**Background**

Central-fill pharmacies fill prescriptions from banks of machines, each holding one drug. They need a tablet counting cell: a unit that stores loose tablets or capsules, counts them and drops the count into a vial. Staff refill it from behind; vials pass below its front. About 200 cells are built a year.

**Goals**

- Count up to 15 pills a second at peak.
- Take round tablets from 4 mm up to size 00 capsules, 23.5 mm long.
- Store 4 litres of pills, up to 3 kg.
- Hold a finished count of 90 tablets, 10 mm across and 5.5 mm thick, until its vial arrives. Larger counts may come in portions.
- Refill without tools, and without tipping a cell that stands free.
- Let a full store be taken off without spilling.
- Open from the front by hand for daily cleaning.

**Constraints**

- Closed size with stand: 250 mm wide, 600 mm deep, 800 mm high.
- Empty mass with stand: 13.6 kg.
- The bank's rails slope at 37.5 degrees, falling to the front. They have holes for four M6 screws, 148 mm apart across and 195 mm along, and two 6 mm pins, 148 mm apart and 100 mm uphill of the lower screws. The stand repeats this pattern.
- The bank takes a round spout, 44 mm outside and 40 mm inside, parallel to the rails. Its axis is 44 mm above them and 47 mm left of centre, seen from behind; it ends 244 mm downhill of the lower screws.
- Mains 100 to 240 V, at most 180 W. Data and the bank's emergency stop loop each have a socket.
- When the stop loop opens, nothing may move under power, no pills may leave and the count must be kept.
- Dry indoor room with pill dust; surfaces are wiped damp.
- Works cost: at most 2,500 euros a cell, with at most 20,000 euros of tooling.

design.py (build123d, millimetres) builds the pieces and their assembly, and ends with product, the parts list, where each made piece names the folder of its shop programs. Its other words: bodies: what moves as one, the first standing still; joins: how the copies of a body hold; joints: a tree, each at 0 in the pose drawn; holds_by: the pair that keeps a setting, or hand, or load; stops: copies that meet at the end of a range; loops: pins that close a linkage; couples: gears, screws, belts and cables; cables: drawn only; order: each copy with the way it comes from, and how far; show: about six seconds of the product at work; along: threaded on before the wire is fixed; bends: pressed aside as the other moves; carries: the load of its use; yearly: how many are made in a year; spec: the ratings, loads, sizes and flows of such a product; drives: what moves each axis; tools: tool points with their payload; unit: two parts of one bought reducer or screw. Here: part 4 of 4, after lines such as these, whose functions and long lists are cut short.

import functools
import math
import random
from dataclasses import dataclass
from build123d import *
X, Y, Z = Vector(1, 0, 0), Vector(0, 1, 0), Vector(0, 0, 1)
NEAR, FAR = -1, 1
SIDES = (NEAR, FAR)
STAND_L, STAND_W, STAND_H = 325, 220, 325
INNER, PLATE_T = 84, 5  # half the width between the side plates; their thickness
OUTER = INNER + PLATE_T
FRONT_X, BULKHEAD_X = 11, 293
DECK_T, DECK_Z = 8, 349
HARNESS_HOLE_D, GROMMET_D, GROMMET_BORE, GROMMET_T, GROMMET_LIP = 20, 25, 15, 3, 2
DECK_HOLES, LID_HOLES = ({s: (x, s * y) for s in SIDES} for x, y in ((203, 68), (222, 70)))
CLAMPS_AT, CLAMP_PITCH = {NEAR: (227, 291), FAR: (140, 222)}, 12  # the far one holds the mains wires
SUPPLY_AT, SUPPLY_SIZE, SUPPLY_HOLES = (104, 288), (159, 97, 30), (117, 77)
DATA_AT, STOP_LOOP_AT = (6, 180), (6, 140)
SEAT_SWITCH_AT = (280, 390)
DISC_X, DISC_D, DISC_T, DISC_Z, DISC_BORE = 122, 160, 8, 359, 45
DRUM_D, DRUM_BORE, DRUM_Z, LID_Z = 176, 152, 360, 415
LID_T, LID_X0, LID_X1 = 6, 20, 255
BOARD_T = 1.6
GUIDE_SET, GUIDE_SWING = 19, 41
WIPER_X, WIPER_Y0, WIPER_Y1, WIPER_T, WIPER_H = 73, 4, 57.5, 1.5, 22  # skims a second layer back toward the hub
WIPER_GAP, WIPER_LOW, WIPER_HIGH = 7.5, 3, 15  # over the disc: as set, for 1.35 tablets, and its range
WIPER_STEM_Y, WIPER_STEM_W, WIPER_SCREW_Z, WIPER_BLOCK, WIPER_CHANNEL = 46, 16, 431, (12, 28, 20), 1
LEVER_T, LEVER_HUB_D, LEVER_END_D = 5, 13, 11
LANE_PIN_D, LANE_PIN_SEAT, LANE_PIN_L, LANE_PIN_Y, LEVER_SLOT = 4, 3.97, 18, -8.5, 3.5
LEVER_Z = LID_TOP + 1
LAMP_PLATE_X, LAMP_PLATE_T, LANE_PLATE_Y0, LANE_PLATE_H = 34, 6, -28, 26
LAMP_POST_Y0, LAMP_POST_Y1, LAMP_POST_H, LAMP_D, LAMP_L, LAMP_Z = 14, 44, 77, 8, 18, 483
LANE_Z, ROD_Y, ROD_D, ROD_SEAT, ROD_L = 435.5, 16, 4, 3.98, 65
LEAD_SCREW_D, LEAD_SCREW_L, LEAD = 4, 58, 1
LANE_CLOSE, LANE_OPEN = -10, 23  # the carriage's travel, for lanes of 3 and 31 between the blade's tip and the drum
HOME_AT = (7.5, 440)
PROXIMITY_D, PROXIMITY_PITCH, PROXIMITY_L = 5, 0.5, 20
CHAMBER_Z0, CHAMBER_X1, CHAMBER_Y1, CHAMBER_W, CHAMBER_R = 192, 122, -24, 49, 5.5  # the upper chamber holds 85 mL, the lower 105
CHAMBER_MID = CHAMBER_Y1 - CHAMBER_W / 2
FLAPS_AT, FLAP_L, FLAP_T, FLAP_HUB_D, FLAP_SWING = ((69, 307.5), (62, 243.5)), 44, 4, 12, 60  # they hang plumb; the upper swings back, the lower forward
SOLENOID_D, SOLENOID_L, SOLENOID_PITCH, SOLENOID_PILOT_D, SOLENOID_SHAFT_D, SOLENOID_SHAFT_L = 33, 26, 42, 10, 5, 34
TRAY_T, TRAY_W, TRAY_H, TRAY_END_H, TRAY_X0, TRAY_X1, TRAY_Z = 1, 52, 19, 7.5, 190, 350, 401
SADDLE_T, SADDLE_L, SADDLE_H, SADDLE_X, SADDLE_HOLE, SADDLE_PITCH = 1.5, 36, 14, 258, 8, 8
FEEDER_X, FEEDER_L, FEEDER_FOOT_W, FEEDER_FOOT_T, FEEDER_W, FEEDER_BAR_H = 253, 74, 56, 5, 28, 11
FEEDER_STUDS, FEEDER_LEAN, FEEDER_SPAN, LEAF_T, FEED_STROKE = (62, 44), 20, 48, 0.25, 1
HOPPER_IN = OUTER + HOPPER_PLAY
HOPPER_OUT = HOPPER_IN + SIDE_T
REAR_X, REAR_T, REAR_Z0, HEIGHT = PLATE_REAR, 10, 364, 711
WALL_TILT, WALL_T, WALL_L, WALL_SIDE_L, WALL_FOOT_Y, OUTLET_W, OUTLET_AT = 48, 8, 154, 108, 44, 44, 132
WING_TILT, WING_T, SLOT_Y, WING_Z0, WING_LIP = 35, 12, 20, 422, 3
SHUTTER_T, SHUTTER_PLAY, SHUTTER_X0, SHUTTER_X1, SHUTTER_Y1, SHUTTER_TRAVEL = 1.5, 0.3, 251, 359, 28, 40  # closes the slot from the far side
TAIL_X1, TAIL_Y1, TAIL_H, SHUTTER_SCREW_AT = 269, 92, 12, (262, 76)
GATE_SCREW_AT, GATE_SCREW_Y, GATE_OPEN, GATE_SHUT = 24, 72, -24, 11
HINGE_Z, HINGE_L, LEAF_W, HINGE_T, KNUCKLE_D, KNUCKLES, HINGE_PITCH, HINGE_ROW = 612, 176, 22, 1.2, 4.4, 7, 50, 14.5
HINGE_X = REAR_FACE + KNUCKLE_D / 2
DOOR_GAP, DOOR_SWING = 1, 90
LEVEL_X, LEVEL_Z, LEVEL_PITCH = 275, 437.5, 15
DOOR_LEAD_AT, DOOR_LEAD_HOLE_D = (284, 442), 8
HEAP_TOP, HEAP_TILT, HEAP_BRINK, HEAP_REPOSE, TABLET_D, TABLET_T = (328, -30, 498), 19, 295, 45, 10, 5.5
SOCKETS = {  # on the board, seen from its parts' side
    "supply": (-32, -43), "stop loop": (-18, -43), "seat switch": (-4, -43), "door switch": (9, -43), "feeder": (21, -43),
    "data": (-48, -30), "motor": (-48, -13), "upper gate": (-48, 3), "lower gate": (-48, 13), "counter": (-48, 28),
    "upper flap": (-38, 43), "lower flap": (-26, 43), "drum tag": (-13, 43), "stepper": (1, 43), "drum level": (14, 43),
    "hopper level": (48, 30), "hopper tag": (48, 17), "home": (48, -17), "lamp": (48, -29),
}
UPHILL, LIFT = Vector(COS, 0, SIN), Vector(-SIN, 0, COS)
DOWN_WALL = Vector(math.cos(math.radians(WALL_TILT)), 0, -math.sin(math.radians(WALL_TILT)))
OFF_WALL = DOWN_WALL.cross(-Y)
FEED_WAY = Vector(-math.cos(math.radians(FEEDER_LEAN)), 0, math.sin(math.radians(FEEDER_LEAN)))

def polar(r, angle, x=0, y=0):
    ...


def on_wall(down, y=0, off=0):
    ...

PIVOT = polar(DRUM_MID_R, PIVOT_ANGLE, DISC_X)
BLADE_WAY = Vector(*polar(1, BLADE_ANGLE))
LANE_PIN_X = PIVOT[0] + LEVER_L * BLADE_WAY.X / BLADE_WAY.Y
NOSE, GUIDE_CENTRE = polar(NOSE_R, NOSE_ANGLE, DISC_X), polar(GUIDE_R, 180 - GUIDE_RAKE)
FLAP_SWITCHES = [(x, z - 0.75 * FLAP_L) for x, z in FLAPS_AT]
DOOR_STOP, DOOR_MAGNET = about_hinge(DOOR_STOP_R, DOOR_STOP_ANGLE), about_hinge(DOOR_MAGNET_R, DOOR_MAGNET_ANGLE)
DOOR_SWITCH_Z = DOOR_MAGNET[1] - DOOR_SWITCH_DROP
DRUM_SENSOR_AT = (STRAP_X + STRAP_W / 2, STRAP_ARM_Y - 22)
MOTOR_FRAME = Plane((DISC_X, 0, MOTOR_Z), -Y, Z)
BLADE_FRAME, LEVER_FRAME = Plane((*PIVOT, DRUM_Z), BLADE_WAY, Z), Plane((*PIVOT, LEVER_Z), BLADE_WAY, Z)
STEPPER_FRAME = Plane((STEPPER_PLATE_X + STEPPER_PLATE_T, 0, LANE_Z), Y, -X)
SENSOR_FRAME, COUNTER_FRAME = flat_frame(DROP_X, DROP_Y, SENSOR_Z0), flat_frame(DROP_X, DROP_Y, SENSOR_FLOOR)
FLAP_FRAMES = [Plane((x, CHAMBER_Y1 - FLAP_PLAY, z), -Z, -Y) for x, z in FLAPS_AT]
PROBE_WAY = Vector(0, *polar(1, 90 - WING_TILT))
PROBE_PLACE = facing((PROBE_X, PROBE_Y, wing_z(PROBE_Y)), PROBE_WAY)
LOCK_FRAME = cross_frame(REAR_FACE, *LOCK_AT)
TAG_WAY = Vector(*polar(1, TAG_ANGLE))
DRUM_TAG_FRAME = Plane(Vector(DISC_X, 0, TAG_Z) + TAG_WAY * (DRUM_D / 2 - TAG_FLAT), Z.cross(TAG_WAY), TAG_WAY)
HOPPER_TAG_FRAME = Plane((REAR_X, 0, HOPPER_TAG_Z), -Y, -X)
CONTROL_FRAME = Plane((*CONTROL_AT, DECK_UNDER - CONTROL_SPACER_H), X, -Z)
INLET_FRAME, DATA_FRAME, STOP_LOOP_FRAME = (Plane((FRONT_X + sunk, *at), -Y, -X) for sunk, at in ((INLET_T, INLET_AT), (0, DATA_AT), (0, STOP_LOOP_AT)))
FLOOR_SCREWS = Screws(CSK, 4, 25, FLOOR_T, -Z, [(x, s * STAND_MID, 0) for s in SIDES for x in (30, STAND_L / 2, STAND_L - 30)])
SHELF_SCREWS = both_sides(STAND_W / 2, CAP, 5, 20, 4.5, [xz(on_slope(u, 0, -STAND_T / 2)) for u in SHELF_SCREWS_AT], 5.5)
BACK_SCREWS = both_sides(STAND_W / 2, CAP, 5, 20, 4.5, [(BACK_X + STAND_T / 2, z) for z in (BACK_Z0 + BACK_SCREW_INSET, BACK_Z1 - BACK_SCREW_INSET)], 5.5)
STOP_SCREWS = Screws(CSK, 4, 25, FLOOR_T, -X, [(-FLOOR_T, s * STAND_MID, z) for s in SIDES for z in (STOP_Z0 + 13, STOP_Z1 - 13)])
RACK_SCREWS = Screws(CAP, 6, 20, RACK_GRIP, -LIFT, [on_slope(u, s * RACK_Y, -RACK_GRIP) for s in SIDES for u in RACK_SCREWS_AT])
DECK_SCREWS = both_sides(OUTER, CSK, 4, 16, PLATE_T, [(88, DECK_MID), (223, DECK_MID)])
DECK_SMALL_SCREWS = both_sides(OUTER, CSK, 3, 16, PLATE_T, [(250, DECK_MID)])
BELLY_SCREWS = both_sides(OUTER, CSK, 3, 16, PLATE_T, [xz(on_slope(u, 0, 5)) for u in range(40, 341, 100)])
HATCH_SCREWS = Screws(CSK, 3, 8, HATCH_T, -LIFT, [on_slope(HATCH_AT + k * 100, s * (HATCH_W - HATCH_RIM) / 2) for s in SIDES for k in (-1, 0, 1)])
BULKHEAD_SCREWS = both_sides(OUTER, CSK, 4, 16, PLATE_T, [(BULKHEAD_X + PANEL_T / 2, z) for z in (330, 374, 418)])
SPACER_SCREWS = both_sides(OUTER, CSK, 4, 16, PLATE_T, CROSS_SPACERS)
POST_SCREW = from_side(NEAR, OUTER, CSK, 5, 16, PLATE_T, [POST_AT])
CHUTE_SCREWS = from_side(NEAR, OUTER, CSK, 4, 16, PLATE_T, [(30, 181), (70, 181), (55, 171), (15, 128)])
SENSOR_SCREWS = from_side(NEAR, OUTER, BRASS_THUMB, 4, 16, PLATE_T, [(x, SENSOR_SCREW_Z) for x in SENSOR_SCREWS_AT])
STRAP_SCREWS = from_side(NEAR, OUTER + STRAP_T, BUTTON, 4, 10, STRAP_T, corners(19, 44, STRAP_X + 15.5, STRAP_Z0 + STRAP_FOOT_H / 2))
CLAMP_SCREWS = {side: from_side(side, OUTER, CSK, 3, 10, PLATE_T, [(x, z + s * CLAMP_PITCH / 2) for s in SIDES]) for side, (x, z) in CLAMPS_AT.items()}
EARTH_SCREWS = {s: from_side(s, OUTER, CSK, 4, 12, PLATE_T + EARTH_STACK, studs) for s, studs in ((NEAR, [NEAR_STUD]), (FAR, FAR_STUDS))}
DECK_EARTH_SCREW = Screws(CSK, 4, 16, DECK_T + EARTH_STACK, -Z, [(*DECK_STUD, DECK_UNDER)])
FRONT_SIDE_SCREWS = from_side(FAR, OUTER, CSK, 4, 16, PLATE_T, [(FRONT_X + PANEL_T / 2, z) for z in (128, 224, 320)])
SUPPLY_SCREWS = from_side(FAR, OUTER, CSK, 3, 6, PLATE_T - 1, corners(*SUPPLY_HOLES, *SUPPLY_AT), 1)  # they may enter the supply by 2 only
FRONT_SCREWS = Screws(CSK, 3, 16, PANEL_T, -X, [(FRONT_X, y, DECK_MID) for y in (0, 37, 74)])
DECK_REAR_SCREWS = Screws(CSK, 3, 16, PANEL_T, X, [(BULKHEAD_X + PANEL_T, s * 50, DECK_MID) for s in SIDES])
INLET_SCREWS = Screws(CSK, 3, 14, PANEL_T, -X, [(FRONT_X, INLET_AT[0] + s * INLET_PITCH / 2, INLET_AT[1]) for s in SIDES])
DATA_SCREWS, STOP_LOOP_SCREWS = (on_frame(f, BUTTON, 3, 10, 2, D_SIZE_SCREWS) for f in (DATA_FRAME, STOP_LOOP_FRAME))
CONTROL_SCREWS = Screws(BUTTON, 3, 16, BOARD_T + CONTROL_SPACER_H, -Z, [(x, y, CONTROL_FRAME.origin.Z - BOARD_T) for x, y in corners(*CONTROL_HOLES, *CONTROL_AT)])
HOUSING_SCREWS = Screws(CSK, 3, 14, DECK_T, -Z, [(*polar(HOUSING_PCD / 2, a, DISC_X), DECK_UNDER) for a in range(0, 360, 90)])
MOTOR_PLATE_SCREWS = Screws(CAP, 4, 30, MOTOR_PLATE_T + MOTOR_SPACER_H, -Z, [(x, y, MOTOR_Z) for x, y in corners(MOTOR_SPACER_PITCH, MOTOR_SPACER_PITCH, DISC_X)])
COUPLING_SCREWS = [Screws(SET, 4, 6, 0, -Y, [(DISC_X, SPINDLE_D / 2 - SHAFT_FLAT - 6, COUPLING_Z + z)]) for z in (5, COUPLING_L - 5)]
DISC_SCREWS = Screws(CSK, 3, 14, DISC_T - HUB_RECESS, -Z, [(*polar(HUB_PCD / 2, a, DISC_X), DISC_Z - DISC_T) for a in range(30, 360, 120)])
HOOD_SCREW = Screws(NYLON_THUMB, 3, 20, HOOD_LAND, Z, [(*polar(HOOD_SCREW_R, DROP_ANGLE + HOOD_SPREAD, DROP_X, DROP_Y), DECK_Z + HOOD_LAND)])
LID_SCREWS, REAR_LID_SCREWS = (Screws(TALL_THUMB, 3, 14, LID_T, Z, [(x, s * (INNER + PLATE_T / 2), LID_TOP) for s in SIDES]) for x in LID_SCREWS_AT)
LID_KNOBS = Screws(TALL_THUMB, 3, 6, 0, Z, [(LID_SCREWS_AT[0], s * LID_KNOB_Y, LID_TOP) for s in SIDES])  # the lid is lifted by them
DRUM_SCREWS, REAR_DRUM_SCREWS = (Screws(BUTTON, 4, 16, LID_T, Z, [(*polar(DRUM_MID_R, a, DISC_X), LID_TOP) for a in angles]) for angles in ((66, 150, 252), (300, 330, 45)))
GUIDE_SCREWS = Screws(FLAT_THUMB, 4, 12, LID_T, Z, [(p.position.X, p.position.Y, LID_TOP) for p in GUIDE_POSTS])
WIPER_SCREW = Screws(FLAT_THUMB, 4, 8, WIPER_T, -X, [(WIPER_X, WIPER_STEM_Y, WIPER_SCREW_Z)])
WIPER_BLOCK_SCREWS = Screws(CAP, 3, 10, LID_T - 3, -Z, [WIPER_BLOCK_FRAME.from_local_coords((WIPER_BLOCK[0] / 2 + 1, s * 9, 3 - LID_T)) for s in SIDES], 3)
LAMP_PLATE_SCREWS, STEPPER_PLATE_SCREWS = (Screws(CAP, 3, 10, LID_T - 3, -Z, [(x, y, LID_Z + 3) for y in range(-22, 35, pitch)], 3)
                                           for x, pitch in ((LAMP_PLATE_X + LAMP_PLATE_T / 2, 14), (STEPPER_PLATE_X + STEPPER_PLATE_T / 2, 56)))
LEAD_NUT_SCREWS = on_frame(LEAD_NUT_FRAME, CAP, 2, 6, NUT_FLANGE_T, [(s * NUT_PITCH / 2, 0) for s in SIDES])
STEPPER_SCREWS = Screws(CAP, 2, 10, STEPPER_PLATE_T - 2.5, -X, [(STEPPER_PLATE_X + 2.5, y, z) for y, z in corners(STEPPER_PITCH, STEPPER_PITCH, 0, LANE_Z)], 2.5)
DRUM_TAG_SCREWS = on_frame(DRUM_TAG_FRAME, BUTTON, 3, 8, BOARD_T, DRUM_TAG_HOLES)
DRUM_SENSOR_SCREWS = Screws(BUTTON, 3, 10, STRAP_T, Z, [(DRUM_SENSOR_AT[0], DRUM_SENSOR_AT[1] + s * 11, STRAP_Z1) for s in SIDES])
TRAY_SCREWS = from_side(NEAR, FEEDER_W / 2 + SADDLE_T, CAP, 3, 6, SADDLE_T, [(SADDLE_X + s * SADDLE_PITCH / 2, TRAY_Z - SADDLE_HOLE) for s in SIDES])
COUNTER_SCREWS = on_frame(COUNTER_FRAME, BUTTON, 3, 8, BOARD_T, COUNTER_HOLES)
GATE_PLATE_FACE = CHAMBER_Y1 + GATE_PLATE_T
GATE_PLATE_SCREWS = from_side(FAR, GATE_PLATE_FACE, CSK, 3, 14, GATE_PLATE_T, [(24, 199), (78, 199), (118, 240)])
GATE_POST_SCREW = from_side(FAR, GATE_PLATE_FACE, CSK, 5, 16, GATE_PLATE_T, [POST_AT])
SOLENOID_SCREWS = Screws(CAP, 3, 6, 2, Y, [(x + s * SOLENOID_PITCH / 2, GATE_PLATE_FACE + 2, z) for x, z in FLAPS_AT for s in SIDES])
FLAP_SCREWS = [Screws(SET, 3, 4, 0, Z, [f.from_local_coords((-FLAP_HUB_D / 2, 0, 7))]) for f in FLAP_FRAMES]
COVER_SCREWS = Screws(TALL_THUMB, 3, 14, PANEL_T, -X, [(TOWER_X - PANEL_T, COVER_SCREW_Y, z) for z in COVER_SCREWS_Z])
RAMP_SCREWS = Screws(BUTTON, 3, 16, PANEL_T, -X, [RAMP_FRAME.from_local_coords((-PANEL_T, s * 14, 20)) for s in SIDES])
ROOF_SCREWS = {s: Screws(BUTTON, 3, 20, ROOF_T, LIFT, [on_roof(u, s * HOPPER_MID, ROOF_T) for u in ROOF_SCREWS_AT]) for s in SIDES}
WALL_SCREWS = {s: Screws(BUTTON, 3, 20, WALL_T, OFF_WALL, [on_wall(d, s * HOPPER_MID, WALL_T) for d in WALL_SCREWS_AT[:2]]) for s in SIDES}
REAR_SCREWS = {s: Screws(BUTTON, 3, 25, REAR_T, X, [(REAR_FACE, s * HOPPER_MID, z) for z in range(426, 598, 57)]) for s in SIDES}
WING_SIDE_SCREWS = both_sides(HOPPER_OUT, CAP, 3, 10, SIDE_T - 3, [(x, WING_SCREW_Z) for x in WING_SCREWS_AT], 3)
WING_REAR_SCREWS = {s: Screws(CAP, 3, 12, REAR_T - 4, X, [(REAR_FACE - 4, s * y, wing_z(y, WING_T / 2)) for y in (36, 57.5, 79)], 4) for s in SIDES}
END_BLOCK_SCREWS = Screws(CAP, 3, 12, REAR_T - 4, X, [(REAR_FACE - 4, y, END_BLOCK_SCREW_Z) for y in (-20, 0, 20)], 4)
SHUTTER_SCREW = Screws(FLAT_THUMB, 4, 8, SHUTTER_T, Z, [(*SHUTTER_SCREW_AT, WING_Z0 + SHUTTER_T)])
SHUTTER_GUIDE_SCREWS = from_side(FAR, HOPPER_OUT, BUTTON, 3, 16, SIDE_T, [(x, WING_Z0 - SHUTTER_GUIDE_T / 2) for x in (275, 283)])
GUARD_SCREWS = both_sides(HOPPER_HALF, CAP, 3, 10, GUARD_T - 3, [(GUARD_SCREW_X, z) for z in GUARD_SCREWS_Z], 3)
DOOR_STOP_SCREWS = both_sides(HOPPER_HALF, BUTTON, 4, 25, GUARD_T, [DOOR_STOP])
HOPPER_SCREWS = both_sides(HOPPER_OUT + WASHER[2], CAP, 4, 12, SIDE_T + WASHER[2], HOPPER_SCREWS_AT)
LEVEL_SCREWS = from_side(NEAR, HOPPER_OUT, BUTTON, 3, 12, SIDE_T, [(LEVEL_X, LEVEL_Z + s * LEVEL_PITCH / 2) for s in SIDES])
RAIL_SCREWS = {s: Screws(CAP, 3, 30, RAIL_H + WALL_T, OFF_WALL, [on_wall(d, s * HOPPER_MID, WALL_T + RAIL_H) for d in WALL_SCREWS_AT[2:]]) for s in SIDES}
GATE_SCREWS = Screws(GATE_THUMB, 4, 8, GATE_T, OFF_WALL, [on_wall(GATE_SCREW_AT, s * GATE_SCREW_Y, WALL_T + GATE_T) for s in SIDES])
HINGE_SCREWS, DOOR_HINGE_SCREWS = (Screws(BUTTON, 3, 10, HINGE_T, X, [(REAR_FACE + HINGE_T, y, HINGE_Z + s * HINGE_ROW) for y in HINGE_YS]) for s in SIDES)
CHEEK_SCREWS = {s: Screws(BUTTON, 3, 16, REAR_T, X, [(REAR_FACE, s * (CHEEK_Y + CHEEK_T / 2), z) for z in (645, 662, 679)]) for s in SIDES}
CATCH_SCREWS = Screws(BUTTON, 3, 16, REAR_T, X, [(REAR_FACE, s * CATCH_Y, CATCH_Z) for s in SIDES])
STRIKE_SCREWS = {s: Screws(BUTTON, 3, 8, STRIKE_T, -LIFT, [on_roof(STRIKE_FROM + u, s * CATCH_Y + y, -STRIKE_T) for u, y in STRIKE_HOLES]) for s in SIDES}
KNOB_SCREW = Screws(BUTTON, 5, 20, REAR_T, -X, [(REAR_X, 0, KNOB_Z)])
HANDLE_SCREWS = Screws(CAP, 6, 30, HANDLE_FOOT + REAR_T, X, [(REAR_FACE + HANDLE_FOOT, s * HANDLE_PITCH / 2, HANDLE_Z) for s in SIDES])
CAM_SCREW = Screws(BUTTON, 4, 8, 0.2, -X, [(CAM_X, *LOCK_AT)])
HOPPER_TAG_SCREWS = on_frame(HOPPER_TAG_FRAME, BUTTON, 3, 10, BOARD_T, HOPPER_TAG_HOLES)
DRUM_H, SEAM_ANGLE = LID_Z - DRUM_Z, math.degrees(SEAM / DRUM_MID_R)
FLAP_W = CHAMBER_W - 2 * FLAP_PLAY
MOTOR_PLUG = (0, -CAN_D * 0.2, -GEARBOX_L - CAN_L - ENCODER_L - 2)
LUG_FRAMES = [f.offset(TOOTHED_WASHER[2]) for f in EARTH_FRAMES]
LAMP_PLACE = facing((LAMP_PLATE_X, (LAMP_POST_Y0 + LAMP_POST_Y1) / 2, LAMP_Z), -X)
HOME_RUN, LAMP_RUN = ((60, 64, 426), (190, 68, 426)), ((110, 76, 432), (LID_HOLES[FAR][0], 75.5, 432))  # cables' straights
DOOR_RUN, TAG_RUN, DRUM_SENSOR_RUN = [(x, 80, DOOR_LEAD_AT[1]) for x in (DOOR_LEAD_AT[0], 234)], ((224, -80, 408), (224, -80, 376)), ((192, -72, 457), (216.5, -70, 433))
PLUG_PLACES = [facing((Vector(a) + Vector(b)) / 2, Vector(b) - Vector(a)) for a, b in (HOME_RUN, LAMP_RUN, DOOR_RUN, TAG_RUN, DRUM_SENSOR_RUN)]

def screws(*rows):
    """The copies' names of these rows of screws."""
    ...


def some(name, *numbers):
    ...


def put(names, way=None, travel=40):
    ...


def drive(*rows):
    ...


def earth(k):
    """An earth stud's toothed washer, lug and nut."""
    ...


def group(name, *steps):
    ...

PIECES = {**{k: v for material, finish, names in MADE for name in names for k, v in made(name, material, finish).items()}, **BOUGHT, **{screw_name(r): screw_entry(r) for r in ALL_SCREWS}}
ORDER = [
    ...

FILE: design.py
    group("deck", put("Deck"), put(some("Grommet", 1, 2), Z), put(some("Deck pin", 1, 2, 3, 4, 5), Z), put("Dust seal", -Z), *drive(DECK_EARTH_SCREW), *earth(4),
          put("Bulkhead", X), *drive(DECK_REAR_SCREWS), put("@bearings", Z), *drive(HOUSING_SCREWS),
          put(some("Motor spacer", 1, 2, 3, 4), -Z), put("@motor", -Z), *drive(MOTOR_PLATE_SCREWS, COUPLING_SCREWS[0]),
          put(some("Board spacer", 1, 2, 3, 4), -Z), put("Control board", -Z), *drive(CONTROL_SCREWS),
          put(some("Rubber mount", 1, 2, 3, 4), Z), put(["Feeder base", "Feeder bar", *some("Feeder leaf", 1, 2)], Z), put(some("Flange nut M4", 1, 2, 3, 4), Z)),
    group("front", put("Front panel"), put(["Mains inlet", "Data socket", "Stop loop socket"], -X, 50), *drive(INLET_SCREWS, DATA_SCREWS, STOP_LOOP_SCREWS), put(some("Nut M3", 1, 2), X),
          put("Inlet boot", X)),
    group("gates", put("Gate plate"), put(["Solenoid-1", "Solenoid shaft-1"], Y), put(["Solenoid-2", "Solenoid shaft-2"], Y), *drive(SOLENOID_SCREWS),
          put(some("Proximity switch", 2, 3), Y), put(some("Switch nut", 2, 3), Y), put("Flap-2", -Y), *drive(FLAP_SCREWS[1]), put("Flap-1", -Y), *drive(FLAP_SCREWS[0])),
    group("chambers", put("Chamber"), put("Tower post", Y, 70), put("@gates", Y, 55), *drive(GATE_PLATE_SCREWS), *drive(GATE_POST_SCREW)),
    group("cover", put("Chamber cover"), put("Ramp", X), *drive(RAMP_SCREWS)),
    group("counter", put("Sensor block"), *[put(w, Z) for w in some("Window", 1, 2, 3, 4)], put("Counter board", Z), *drive(COUNTER_SCREWS)),
    group("chute", put("Chute block"), put("Chute", -UPHILL, 60), put(some("Tower pin", 1, 2), Z), put("@chambers", Z)),
    group("near side", put("Near plate"), put("@chute", Y, 80), *drive(CHUTE_SCREWS, POST_SCREW),
          put("Harness clamp-1", Y), *drive(CLAMP_SCREWS[NEAR], EARTH_SCREWS[NEAR]), *earth(1)),
    group("rotor", put("Disc hub"), put("Disc", -Z), *drive(DISC_SCREWS)),
    group("carriage", put("Carriage"), put("Lane pin", -Z), put("Lead nut", X), *drive(LEAD_NUT_SCREWS)),
    group("lane drive", put("Stepper plate"), put(["Stepper", "Lead screw"], X, 50), *drive(STEPPER_SCREWS), put(some("Guide rod", 1, 2), -X),
          put("@carriage", -X, 70), put("Lamp plate", -X), put("Proximity switch-1", -X), put("Switch nut-1", -X), put("Ready lamp", -X), put("Lamp nut", X)),
    group("guide", put("Spiral guide"), put(some("Guide spacer", 1, 2), Z)),
    group("lid", put("Lid"), *drive(LID_KNOBS), put("Wiper block", Z), *drive(WIPER_BLOCK_SCREWS), put("Wiper", -Z, 90), *drive(WIPER_SCREW),
          put("Bush", Z), put("Lane shaft", Z, 70), put("Lane lever", Z), put("Cross pin-2", BLADE_FRAME.y_dir), put("@lane drive", Z),
          *drive(LAMP_PLATE_SCREWS, STEPPER_PLATE_SCREWS), put("Drum", -Z, 70), *drive(DRUM_SCREWS), put("Lane blade", -Z), put("Cross pin-1", BLADE_FRAME.y_dir),
          put("@guide", -Z, 70), *drive(GUIDE_SCREWS)),
    group("rear lid", put("Rear lid"), put("Rear drum", -Z), *drive(REAR_DRUM_SCREWS), put("Drum tag board", TAG_WAY), *drive(DRUM_TAG_SCREWS)),
    group("tray", put("Tray"), put("Saddle", -Z)),
    group("strap", put("Strap"), put("Drum level sensor", -Z), *drive(DRUM_SENSOR_SCREWS)),
    group("door", put("Door"), put("Knob", X), *drive(KNOB_SCREW), put(some("Pot magnet", 1, 2), -X), *drive(CATCH_SCREWS), put("Door seal", -X),
          put(some("Cheek", 1, 2), -X), *drive(*CHEEK_SCREWS.values()), put("Door magnet", Y)),
    group("roof", put("Roof"), put(some("Strike", 1, 2), -LIFT), *drive(*STRIKE_SCREWS.values())),
    group("shutter", put("Shutter guide"), put("Gate insert M4-3", Z), put("Shutter", Z), *drive(SHUTTER_SCREW)),
    group("near wing", put("Near wing"), put("Level probe", -PROBE_WAY), put("Switch nut-5", -PROBE_WAY)),
    group("hopper", put("Rear panel"), put(["Lock barrel", "Lock plug"], X), put("Lock nut", -X), put("Lock cam", -X), *drive(CAM_SCREW),
          put("Hopper tag board", -X), *drive(HOPPER_TAG_SCREWS),
          put("Handle", X), *drive(HANDLE_SCREWS), put(some("Large washer M6", 1, 2), -X), put(some("Nut M6", 1, 2), -X), put("End block", -X), *drive(END_BLOCK_SCREWS),
          put("@near wing", -X), put("Far wing", -X), *drive(*WING_REAR_SCREWS.values()), put("Near hopper side", -Y), put("Far hopper side", Y),
          put(["Stop insert M4-1", *some("Guard insert M3", 1, 2)], -Y), put(["Stop insert M4-2", *some("Guard insert M3", 3, 4)], Y),
          *drive(*REAR_SCREWS.values(), *WING_SIDE_SCREWS.values()), put("Hopper level sensor", -Z), *drive(LEVEL_SCREWS), put(["Door switch", *some("Lead clip", 1, 2)], Y),
          put("Front wall", OFF_WALL), put(some("Gate insert M4", 1, 2), OFF_WALL), *drive(*WALL_SCREWS.values()), put("@shutter", -X, 150), *drive(SHUTTER_GUIDE_SCREWS),
          put("Flow gate", OFF_WALL), put(some("Gate rail", 1, 2), OFF_WALL), *drive(*RAIL_SCREWS.values(), GATE_SCREWS),
          {"put": ["Tablets-1"], "path": [[0, 0, 50], [-14, 0, 0], [0, 0, 240]]},
          put("@door", Z, 170), put(["Fixed hinge leaf", "Door hinge leaf"], X), *drive(HINGE_SCREWS, DOOR_HINGE_SCREWS), put("@roof", LIFT), *drive(*ROOF_SCREWS.values()),
          put("Near guard", -Y), put("Far guard", Y), *drive(*GUARD_SCREWS.values(), *DOOR_STOP_SCREWS.values())),
    group("stand", put("Shelf"), put(some("Rack pin", 1, 2), LIFT), put("Near stand side", -Y), put("Far stand side", Y), *drive(*SHELF_SCREWS.values())),
    group("belly", put("Belly"), put([*some("Insert M6", 1, 2, 3, 4), *some("Insert M3", 1, 2, 3, 4, 5, 6)], -LIFT)),
    put("Far plate"), put("Power supply", -Y), *drive(SUPPLY_SCREWS, EARTH_SCREWS[FAR]), *earth(2), *earth(3), put("Harness clamp-2", -Y), *drive(CLAMP_SCREWS[FAR]),
    put("Proximity switch-4", -Y), put("Switch nut-4", -Y),
    put("@belly", -Y), put("@deck", -Y, 180), put("@front", -X, 60), put(some("Cross spacer", 1, 2), -Y, 180),
    *drive(BELLY_SCREWS[FAR], DECK_SCREWS[FAR], DECK_SMALL_SCREWS[FAR], BULKHEAD_SCREWS[FAR], SPACER_SCREWS[FAR], FRONT_SIDE_SCREWS, FRONT_SCREWS),
    put("@near side", -Y, 110), *drive(BELLY_SCREWS[NEAR], DECK_SCREWS[NEAR], DECK_SMALL_SCREWS[NEAR], BULKHEAD_SCREWS[NEAR], SPACER_SCREWS[NEAR]),
    put("@rotor", Z, 80), put("Wave washer", Z), put("Hand nut", Z), put("@rear lid", Z, 100), *drive(REAR_LID_SCREWS), put("@tray", Z, 70), *drive(TRAY_SCREWS),
    put("@strap", -Y, 60), *drive(STRAP_SCREWS),
    put("@hopper", Z, 180), put(some("Washer M4", 1, 2), -Y), put(some("Washer M4", 3, 4), Y), *drive(*HOPPER_SCREWS.values()),
    put("@stand", -LIFT, 60), put(some("Large washer M6", 3, 4, 5, 6), -LIFT), *drive(RACK_SCREWS), put("Hatch", -LIFT, 300), *drive(HATCH_SCREWS),
    put("Stand back", X), *drive(*BACK_SCREWS.values()),
    put("Stand floor", -Z), *drive(FLOOR_SCREWS), put("Stand stop", -Z, 110), *drive(STOP_SCREWS),
    # What comes off by hand for cleaning goes on last
    put("@cover", -X, 80), *drive(COVER_SCREWS), put("@counter", -X, 110), *drive(SENSOR_SCREWS), put("Hood", Z, 80), *drive(HOOD_SCREW),
    {"put": ["@lid"], "path": [[0, 0, DRUM_H + 2], [-200, 0, 0]]}, *drive(LID_SCREWS),
    put(some("Inline plug", 1, 2, 3), Y, 60), put(some("Inline plug", 4, 5), -Y, 60),
]


# Rails
#   Mains, 100 to 240 V, 2 A: inlet with two-pole switch and 4 A fuse -> supply.
#   Earth: inlet -> far plate, on a stud of its own; far plate's second stud -> supply -> near plate -> deck. Each lug lies on a toothed washer, on bare metal.
#   +24V, 6.5 A: supply -> control board ("supply"), fused at 5 A. It feeds the 5 V converter, the sensors and the lamp.
#   +24V_DRIVE, 4 A: +24V -> "stop loop" -> the bank's emergency stop, on two poles -> back. With it open all drives are dead, the gates shut, and the count is kept.
#   +5V, 1 A: converter on the control board -> controller, encoder, counter board, tag boards, RS-485 ("data").
# Drives, on +24V_DRIVE
#   Disc motor, 1 A: DRV8871 bridge, which limits it to 1.1 A and brakes it; with its encoder on "motor". It turns back to clear a jam.
#     The last pills of a count creep at 1 rpm for each mm of their size, 10 rpm at most, and the upper gate shuts in 0.1 s behind the last.
#   Lane stepper, 0.6 A a phase: A4988 module on "stepper".
#   Feeder, 0.63 A, and the two gate solenoids, 0.83 A each: a MOSFET and a diode each, on "feeder", "upper gate" and "lower gate".
#     A solenoid pulls in for 0.15 s and is then held by PWM at 0.32 A, 3 W; on the gate plate it stays under 60 C.
# Inputs: "counter" (light curtain), "upper flap", "lower flap", "home", "seat switch", "door switch", "drum level", "hopper level", "drum tag", "hopper tag". Output: "lamp".
def cable(d, colour, *corners):
    """A cable along straight runs, with a bend of a little over three diameters at each corner."""
    corners, r = [Vector(*c) for c in corners], 3.2 * d
    ways = [(b - a).normalized() for a, b in zip(corners, corners[1:])]
    through = [(corners[0], ways[0])]
    for corner, before, after in zip(corners[1:], ways, ways[1:]):
        half = math.radians(before.get_angle(after)) / 2
        through.append((corner - before * r * math.tan(half), before))
        if half > 0.5:
            through.append((corner + (after - before).normalized() * r * (1 / math.cos(half) - 1), (before + after).normalized()))
        through.append((corner + after * r * math.tan(half), after))
    through.append((corners[-1], ways[-1]))
    return {"d": d, "finish": f"{colour} rubber", "through": [["frame", *[[round(v, 3) for v in vector] for vector in pair]] for pair in through]}


def plugged(plug, d, colour, lead, harness):
    """A part's lead and the harness's cable, which meet in an in-line plug."""
    ends = [(plug * Pos(Z=s)).position for s in SIDES]
    return cable(d, colour, *lead, ends[0]), cable(d, colour, ends[1], *harness)

def to_socket(name, z, aside=0):
    """Up from the height z into a socket of the control board."""
    x, y, end = CONTROL_FRAME.from_local_coords((*SOCKETS[name], BOARD_T))
    return (x + aside, y, z), (x + aside, y, end)


def down_hole(centre, angle, top, bottom):
    """Down through a hole of the harness, at its own place round the hole's middle."""
    return [(*polar(HARNESS_HOLE_D / 2 - 4.5, angle, *centre), z) for z in (top, bottom)]


def down_both(side, lid_angle, top, deck_angle, bottom):
    return *down_hole(LID_HOLES[side], lid_angle, top, LID_Z - 15), *down_hole(DECK_HOLES[side], deck_angle, DECK_Z + 20, bottom)


def to_terminal(k, y=68):
    """Into one of the supply's seven terminals: L, N, earth, two minus, two plus."""
    x, z = SUPPLY_AT[0] + SUPPLY_SIZE[0] / 2, SUPPLY_AT[1] - SUPPLY_SIZE[1] / 2 + 3 + (k + 0.5) * 9.5
    return (x + 9.5, y - 20, z), (x + 9.5, y, z), (x, y, z)


def inlet_tab(aside):
    return [INLET_FRAME.from_local_coords((aside, 14, z)) for z in (-32, -45)]


def through_clamp(side, aside, up):
    x, z = CLAMPS_AT[side]
    return [(x + ahead, side * (INNER - 14) + aside, z + up) for ahead in ((18,) if side == NEAR else (-14, 14))]


NEAR_EARTH, INLET_EARTH, FAR_EARTH, DECK_EARTH = (f.from_local_coords((17, 0, 2.5)) for f in LUG_FRAMES)
CLAMP_Z = CLAMPS_AT[NEAR][1]
MOTOR_LEAD = MOTOR_FRAME.from_local_coords(MOTOR_PLUG) + Z
SOLENOID_BACK, FLAP_SWITCH_BACK = GATE_PLATE_FACE + SOLENOID_L, CHAMBER_Y1 + 0.5 + PROXIMITY_L
DRUM_TAG_SOCKET, HOPPER_TAG_SOCKET, COUNTER_SOCKET = (7, -8), (0, -3), (42, 0)
CABLES = [
    cable(2.4, "brown", *inlet_tab(-7), *through_clamp(FAR, 2, 0), (176, 50, 236), *to_terminal(0)),
    cable(2.4, "blue", *inlet_tab(7), (80, 46, 186), *through_clamp(FAR, -2, -1), (174, 46, 241), *to_terminal(1)),
    cable(2.4, "green", *inlet_tab(0), (70, 49, 196), (91, 58, 204), INLET_EARTH + X * 14, INLET_EARTH),
    cable(2.4, "green", FAR_EARTH, FAR_EARTH + X * 5, *through_clamp(FAR, 0, 3), (170, 47, 246), *to_terminal(2)),
    cable(2.4, "green", NEAR_EARTH - Z * 1.2, NEAR_EARTH - Vector(18, 0, 1.2), DECK_EARTH - X * 10, DECK_EARTH),
    cable(2.4, "green", NEAR_EARTH + Z * 1.2, NEAR_EARTH + Vector(-14, 0, 1.2), (214, -82, 366), (192, -82, 366), *down_hole(DECK_HOLES[NEAR], 215, 354, 284), (203, 52, 284), *to_terminal(2, 74)[1:]),
    cable(2.4, "black", *to_terminal(4)[::-1], *to_socket("supply", 301, -2)),
    cable(2.4, "red", *to_terminal(6)[::-1], *to_socket("supply", 316, 2)),
    cable(5, "grey", (FRONT_X + 24, *STOP_LOOP_AT), (50, *STOP_LOOP_AT), (100, 33, 180), (186, 38, 246), *to_socket("stop loop", 272)),
    cable(5, "grey", (FRONT_X + 24, *DATA_AT), (55, *DATA_AT), (100, 27, 200), *to_socket("data", 246)),
    cable(4, "black", MOTOR_LEAD, MOTOR_LEAD - Z * 18, MOTOR_LEAD + Vector(0, -30, -18), (156, -24, 222), *to_socket("motor", 262)),
    cable(3, "black", *[(FLAPS_AT[0][0], y, FLAPS_AT[0][1]) for y in (SOLENOID_BACK, 22)], (148, 22, 303), *to_socket("upper gate", 303)),
    cable(3, "black", *[(FLAPS_AT[1][0], y, FLAPS_AT[1][1]) for y in (SOLENOID_BACK, 22)], (146, 22, 266), *to_socket("lower gate", 286)),
    cable(2.4, "grey", *[(FLAP_SWITCHES[0][0], y, FLAP_SWITCHES[0][1]) for y in (FLAP_SWITCH_BACK, 22)], (145, 22, 291), (154, -36, 291), *to_socket("upper flap", 291)),
    cable(2.4, "grey", *[(FLAP_SWITCHES[1][0], y, FLAP_SWITCHES[1][1]) for y in (FLAP_SWITCH_BACK, 21)], (145, 21, 248), (156, -30, 260), *to_socket("lower flap", 278)),
    cable(4, "black", *[COUNTER_FRAME.from_local_coords((COUNTER_SOCKET[0] + x, 0, BOARD_T + 2.5)) for x in (0, 22)], (138, -56, 320), (138, -56, 262), *to_socket("counter", 262)),  # its loop lets the drawer out
    cable(3, "black", (141, -14, LANE_Z), (141, -48, LANE_Z), (170, -58, 433), *down_both(NEAR, 120, 433, 92, 308), *to_socket("stepper", 308)),
    *plugged(PLUG_PLACES[4], 3, "black", [(DRUM_SENSOR_AT[0] + 12, -70, 460), DRUM_SENSOR_RUN[0]], [*down_both(NEAR, 180, 433, 10, 314), *to_socket("drum level", 314)]),
    cable(2.4, "black", *[(PROBE_PLACE * Pos(Z=-PROXIMITY_L - z)).position for z in (0, 9)], (306, -80, 436), (LEVEL_X + 8, -82, 438)),  # the probe's twin fibre; the amplifier's own lead is the yellow one, of three cores
    cable(2.4, "black", *[DRUM_TAG_FRAME.from_local_coords((*DRUM_TAG_SOCKET, BOARD_T + z)) for z in (0, 13)], *down_hole(DECK_HOLES[NEAR], 135, 354, 316), *to_socket("drum tag", 316)),
    cable(3.4, "yellow", (LEVEL_X + 2, 14 - HOPPER_IN, 432), (LEVEL_X + 2, -60, 432), (316, -60, 431), (312, -76, 443), (284, -84, 451), (256, -85, 452), (239, -84.5, 446),
          *down_both(NEAR, 330, 430, 320, CLAMP_Z + 2), *through_clamp(NEAR, 2.5, 2), *to_socket("hopper level", 304)),
    *plugged(PLUG_PLACES[3], 2.6, "black", [*[HOPPER_TAG_FRAME.from_local_coords((*HOPPER_TAG_SOCKET, BOARD_T + z)) for z in (0, 24)], (338, -45, 394), (335, -76, 438), (322, -81, 449), (297, -81, 450.2),
                                            (284, -87.1, 455.2), (250, -87.1, 455.2), (229, -87.5, 445), down_hole(LID_HOLES[NEAR], 270, 432, 0)[0], TAG_RUN[0]],
             [TAG_RUN[1], *down_hole(DECK_HOLES[NEAR], 270, 358, CLAMP_Z - 2), *through_clamp(NEAR, -2, -2), (255, -40, 297), *to_socket("hopper tag", 304)]),
    *plugged(PLUG_PLACES[0], 3, "grey", [*[(LAMP_PLATE_X + LAMP_PLATE_T - PROXIMITY_L - x, *HOME_AT) for x in (0.5, 11)], (10, 52, 430), HOME_RUN[0]],
             [HOME_RUN[1], (205, 70, 436), *down_both(FAR, 20, 436, 20, 306), (250, 50, 306), *to_socket("home", 306)]),
    *plugged(PLUG_PLACES[1], 3, "black", [*[(LAMP_PLACE * Pos(Z=-z)).position for z in (LAMP_L, LAMP_L + 12)], (62, 72, 440), LAMP_RUN[0]],
             [*down_both(FAR, 90, 432, 80, 312), (220, 78, 312), (250, 62, 312), *to_socket("lamp", 312)]),
    *plugged(PLUG_PLACES[2], 3.4, "white", [*[(DOOR_MAGNET[0], HOPPER_OUT + 3, DOOR_SWITCH_Z - z) for z in (11.5, 123)], (DOOR_LEAD_AT[0] + 16, HOPPER_OUT + 10, DOOR_LEAD_AT[1] + 7),
                                            (DOOR_LEAD_AT[0], HOPPER_OUT + 10, DOOR_LEAD_AT[1]), DOOR_RUN[0]],
             [DOOR_RUN[1], *down_both(FAR, 310, 425, 260, 318), *to_socket("door switch", 318)]),
    cable(2.4, "grey", *[(SEAT_SWITCH_AT[0], OUTER - PROXIMITY_L - y, SEAT_SWITCH_AT[1]) for y in (0.5, 12)], (212, 56, 386), *down_hole(DECK_HOLES[FAR], 200, 372, 314), *to_socket("seat switch", 314)),
    cable(3, "black", (SADDLE_X - 3, FEEDER_W / 2 - 1, 378), (SADDLE_X - 3, 42, 378), *down_hole(DECK_HOLES[FAR], 320, 366, 311), *to_socket("feeder", 311)),
]

GUIDE_RANGE, WIPER_RANGE = [GUIDE_SET - GUIDE_SWING, GUIDE_SET], [WIPER_LOW - WIPER_GAP, WIPER_HIGH - WIPER_GAP]
product = {
    "name": "Tablet counting cell",
    "yearly": 200,
    "pieces": PIECES,
    "bodies": {
        "frame": ["Stand floor-1"],
        "door": ["Door-1", *some("Cheek", 1, 2), "Door hinge leaf-1", "Knob-1", *some("Pot magnet", 1, 2), "Door seal-1", "Door magnet-1",
                 *screws(DOOR_HINGE_SCREWS, KNOB_SCREW, CATCH_SCREWS, *CHEEK_SCREWS.values())],
        "flow gate": ["Flow gate-1"],
        "shutter": ["Shutter-1"],
        "guide": ["Spiral guide-1", *some("Guide spacer", 1, 2), *screws(GUIDE_SCREWS)],
        "wiper": ["Wiper-1"],
        "tray": ["Feeder bar-1", "Tray-1", "Saddle-1", *screws(TRAY_SCREWS)],
        "disc": ["Gear motor shaft-1", "Coupling-1", "Spindle-1", *some("Bearing inner ring", 1, 2), *some("Circlip", 1, 2), "Drive pin-1", "Disc hub-1", "Disc-1", "Wave washer-1", "Hand nut-1",
                 *screws(*COUPLING_SCREWS, DISC_SCREWS)],
        "lead screw": ["Lead screw-1"],
        "carriage": ["Carriage-1", "Lead nut-1", "Lane pin-1", *screws(LEAD_NUT_SCREWS)],
        "blade": ["Lane blade-1", "Lane shaft-1", "Lane lever-1", *some("Cross pin", 1, 2)],
        "upper flap": ["Flap-1", "Solenoid shaft-1", *screws(FLAP_SCREWS[0])],
        "lower flap": ["Flap-2", "Solenoid shaft-2", *screws(FLAP_SCREWS[1])],
        "lock": ["Lock plug-1", "Lock cam-1", *screws(CAM_SCREW)],
    },
    # Set screws and the screws of tray, disc, motor and lock cam are locked by a patch on their threads, which is no join here
    "joins": [
        *[[f"Rack pin-{k}", "Shelf-1", "press"] for k in (1, 2)],
        *[[f"Bearing outer ring-{k}", "Bearing housing-1", "press"] for k in (1, 2)],
        *[[f"Bearing inner ring-{k}", "Spindle-1", "press"] for k in (1, 2)],
        *[[grommet, "Deck-1", "snap"] for grommet in some("Grommet", 1, 2)],
        ["Lip seal-1", "Bearing housing-1", "press"],
        ["Drive pin-1", "Spindle-1", "press"],
        ["Cross pin-1", "Lane shaft-1", "press"],
        ["Cross pin-2", "Lane shaft-1", "press"],
        ["Bush-1", "Lid-1", "press"],
        *[[pin, "Deck-1", "press"] for pin in some("Deck pin", 1, 2, 3, 4, 5)],
        ["Inlet boot-1", "Mains inlet-1", "press"],
        *[[f"Guide rod-{k}", "Stepper plate-1", "press"] for k in (1, 2)],
        ["Lane pin-1", "Carriage-1", "press"],
        *[[insert, "Belly-1", "press"] for insert in (*some("Insert M6", 1, 2, 3, 4), *some("Insert M3", 1, 2, 3, 4, 5, 6))],
        *[[insert, "Front wall-1", "press"] for insert in some("Gate insert M4", 1, 2)],
        ["Gate insert M4-3", "Shutter guide-1", "press"],
        *[[insert, "Near hopper side-1", "press"] for insert in ("Stop insert M4-1", *some("Guard insert M3", 1, 2))],
        *[[insert, "Far hopper side-1", "press"] for insert in ("Stop insert M4-2", *some("Guard insert M3", 3, 4))],
        ["Saddle-1", "Tray-1", "weld"],
        *[[f"Window-{k}", "Sensor block-1", "glue"] for k in (1, 2, 3, 4)],
        ["Dust seal-1", "Deck-1", "glue"],
        *[[f"Tower pin-{k}", "Chute block-1", "press"] for k in (1, 2)],
        ["Chute-1", "Chute block-1", "glue"],
        ["Door seal-1", "Door-1", "glue"],
        ["Door magnet-1", "Cheek-2", "glue"],
        *[[stuck, "Far hopper side-1", "glue"] for stuck in ("Door switch-1", *some("Lead clip", 1, 2))],
        *[["Tablets-1", wing, "rests"] for wing in ("Near wing-1", "Far wing-1")],
    ],
    "joints": [
        # The hand only moves the door: shut, two magnets hold it; open, it lies on its stop screws
        {"name": "door", "type": "hinge", "on": "frame", "moves": "door", "at": [HINGE_X, 0, HINGE_Z], "axis": [0, 1, 0], "range": [0, DOOR_SWING], "holds_by": "hand"},
        {"name": "flow gate", "type": "slide", "on": "frame", "moves": "flow gate", "at": on_wall(GATE_SCREW_AT, 0, WALL_T), "axis": DOWN_WALL, "range": [GATE_OPEN, GATE_SHUT],
         "holds_by": [screws(GATE_SCREWS)[0], "Flow gate-1"]},
        {"name": "shutter", "type": "slide", "on": "frame", "moves": "shutter", "at": [*SHUTTER_SCREW_AT, WING_Z0], "axis": [0, 1, 0], "range": [0, SHUTTER_TRAVEL],
         "holds_by": [*screws(SHUTTER_SCREW), "Shutter-1"]},
        {"name": "guide", "type": "hinge", "on": "frame", "moves": "guide", "at": [*NOSE, LID_Z + LID_T / 2], "axis": [0, 0, 1], "range": GUIDE_RANGE, "holds_by": [screws(GUIDE_SCREWS)[1], "Lid-1"]},
        {"name": "wiper", "type": "slide", "on": "frame", "moves": "wiper", "at": [WIPER_X, WIPER_STEM_Y, WIPER_SCREW_Z], "axis": [0, 0, 1], "range": WIPER_RANGE,
         "holds_by": [*screws(WIPER_SCREW), "Wiper-1"]},
        # The tray swings on its two leaves, along a flat arc
        {"name": "feed", "type": "slide", "on": "frame", "moves": "tray", "at": [SADDLE_X, 0, TRAY_Z - SADDLE_HOLE], "axis": FEED_WAY, "range": [-FEED_STROKE / 2, FEED_STROKE / 2]},
        {"name": "disc", "type": "hinge", "on": "frame", "moves": "disc", "at": [DISC_X, 0, DISC_Z], "axis": [0, 0, 1]},
        {"name": "lane", "type": "slide", "on": "frame", "moves": "carriage", "at": [LANE_PIN_X, 0, LANE_Z], "axis": [1, 0, 0], "range": [LANE_CLOSE, LANE_OPEN]},
        {"name": "lead screw", "type": "hinge", "on": "frame", "moves": "lead screw", "at": STEPPER_FRAME.origin, "axis": [1, 0, 0]},
        {"name": "blade", "type": "hinge", "on": "frame", "moves": "blade", "at": [*PIVOT, LID_Z], "axis": [0, 0, 1]},
        *[{"name": f"{which} gate", "type": "hinge", "on": "frame", "moves": f"{which} flap", "at": [x, CHAMBER_MID, z], "axis": [0, s, 0], "range": [0, FLAP_SWING]}
          for which, s, (x, z) in zip(("upper", "lower"), SIDES, FLAPS_AT)],
        {"name": "lock", "type": "hinge", "on": "frame", "moves": "lock", "at": LOCK_FRAME.origin, "axis": [1, 0, 0], "range": [0, 90], "holds_by": ["Lock barrel-1", "Lock plug-1"]},
    ],
    "stops": [
        {"joint": "door", "at": 0, "between": ["Door-1", "Near hopper side-1"]},
        {"joint": "door", "at": DOOR_SWING, "between": ["Cheek-1", screws(DOOR_STOP_SCREWS[NEAR])[0]]},
        *[{"joint": "flow gate", "at": end, "between": ["Flow gate-1", screws(GATE_SCREWS)[0]]} for end in (GATE_OPEN, GATE_SHUT)],
        *[{"joint": "shutter", "at": end, "between": ["Shutter-1", *screws(SHUTTER_SCREW)]} for end in (0, SHUTTER_TRAVEL)],
        *[{"joint": "guide", "at": end, "between": [screws(GUIDE_SCREWS)[1], "Lid-1"]} for end in GUIDE_RANGE],
        *[{"joint": "wiper", "at": end, "between": ["Wiper-1", *screws(WIPER_SCREW)]} for end in WIPER_RANGE],
        {"joint": "lane", "at": LANE_CLOSE, "between": ["Carriage-1", "Lamp plate-1"]},
        {"joint": "lane", "at": LANE_OPEN, "between": ["Carriage-1", "Stepper plate-1"]},
    ],
    "loops": [{"between": ["blade", "carriage"], "type": "slot", "at": [LANE_PIN_X, LANE_PIN_Y, LEVER_Z + LEVER_T / 2], "axis": [0, 0, 1], "along": BLADE_WAY}],
    "couples": [{"follows": "lead screw", "drive": "lane", "ratio": -360 / LEAD, "between": ["Lead screw-1", "Lead nut-1"], "unit": True}],
    "bends": [[leaf, "Feeder bar-1"] for leaf in some("Feeder leaf", 1, 2)],
    "drives": [
        {"joint": "feed", "by": ["Feeder base-1", "Feeder bar-1"], "rated": 20, "peak": 30, "speed": 190, "brake": False},
        {"joint": "disc", "by": ["Gearbox-1", "Gear motor shaft-1"], "rated": 1.5, "peak": 1.7, "speed": 540, "brake": False},
        {"joint": "lane", "by": ["Stepper-1", "Lead screw-1"], "rated": 20, "peak": 40, "speed": 5, "brake": False},
        # The solenoids only open the gates, with this much over their springs; the springs shut them and hold the pills
        *[{"joint": f"{which} gate", "by": [f"Solenoid-{k}", f"Solenoid shaft-{k}"], "rated": 0.025, "peak": 0.04, "speed": 600, "brake": False} for k, which in enumerate(("upper", "lower"), 1)],
    ],
    "tools": [
        {"on": "Tray-1", "at": [SADDLE_X, 0, TRAY_Z + TRAY_T], "payload_kg": 0.2},
        {"on": "Disc-1", "at": [DISC_X, DISC_D / 2 - TABLET_D, DISC_Z], "payload_kg": 0.1},
        *[{"on": f"Flap-{k}", "at": frame.from_local_coords((FLAP_L / 2, 0, FLAP_W / 2)), "payload_kg": kg} for k, frame, kg in zip((1, 2), FLAP_FRAMES, (0.06, 0.08))],
    ],
    "carries": [{"on": ["Near wing-1", "Far wing-1"], "newtons": 30}],  # four litres of pills
    "cables": CABLES,
    "order": ORDER,
    "show": [
        {"move": {"door": 60}, "seconds": 0.9},
        {"move": {"door": 0, "lane": 18, "guide": 15, "wiper": 6}, "seconds": 0.9},
        {"move": {"lane": 0, "guide": 0, "wiper": 0, "shutter": SHUTTER_TRAVEL, "upper gate": FLAP_SWING}, "seconds": 0.7},
        *[{"move": {"disc": 90 * k, "feed": (-1) ** k * FEED_STROKE / 2}, "seconds": 0.25, "steady": True} for k in range(1, 11)],
        {"move": {"disc": 940, "feed": 0, "upper gate": 0}, "seconds": 0.3},
        {"move": {"lower gate": FLAP_SWING}, "seconds": 0.5},
        {"move": {"lower gate": 0}, "seconds": 0.4},
    ],
    "spec": {"size": [522, STAND_W, HEIGHT], "grams": 13600, "volts": 230, "watts": 180},  # height and mass count the stand
}
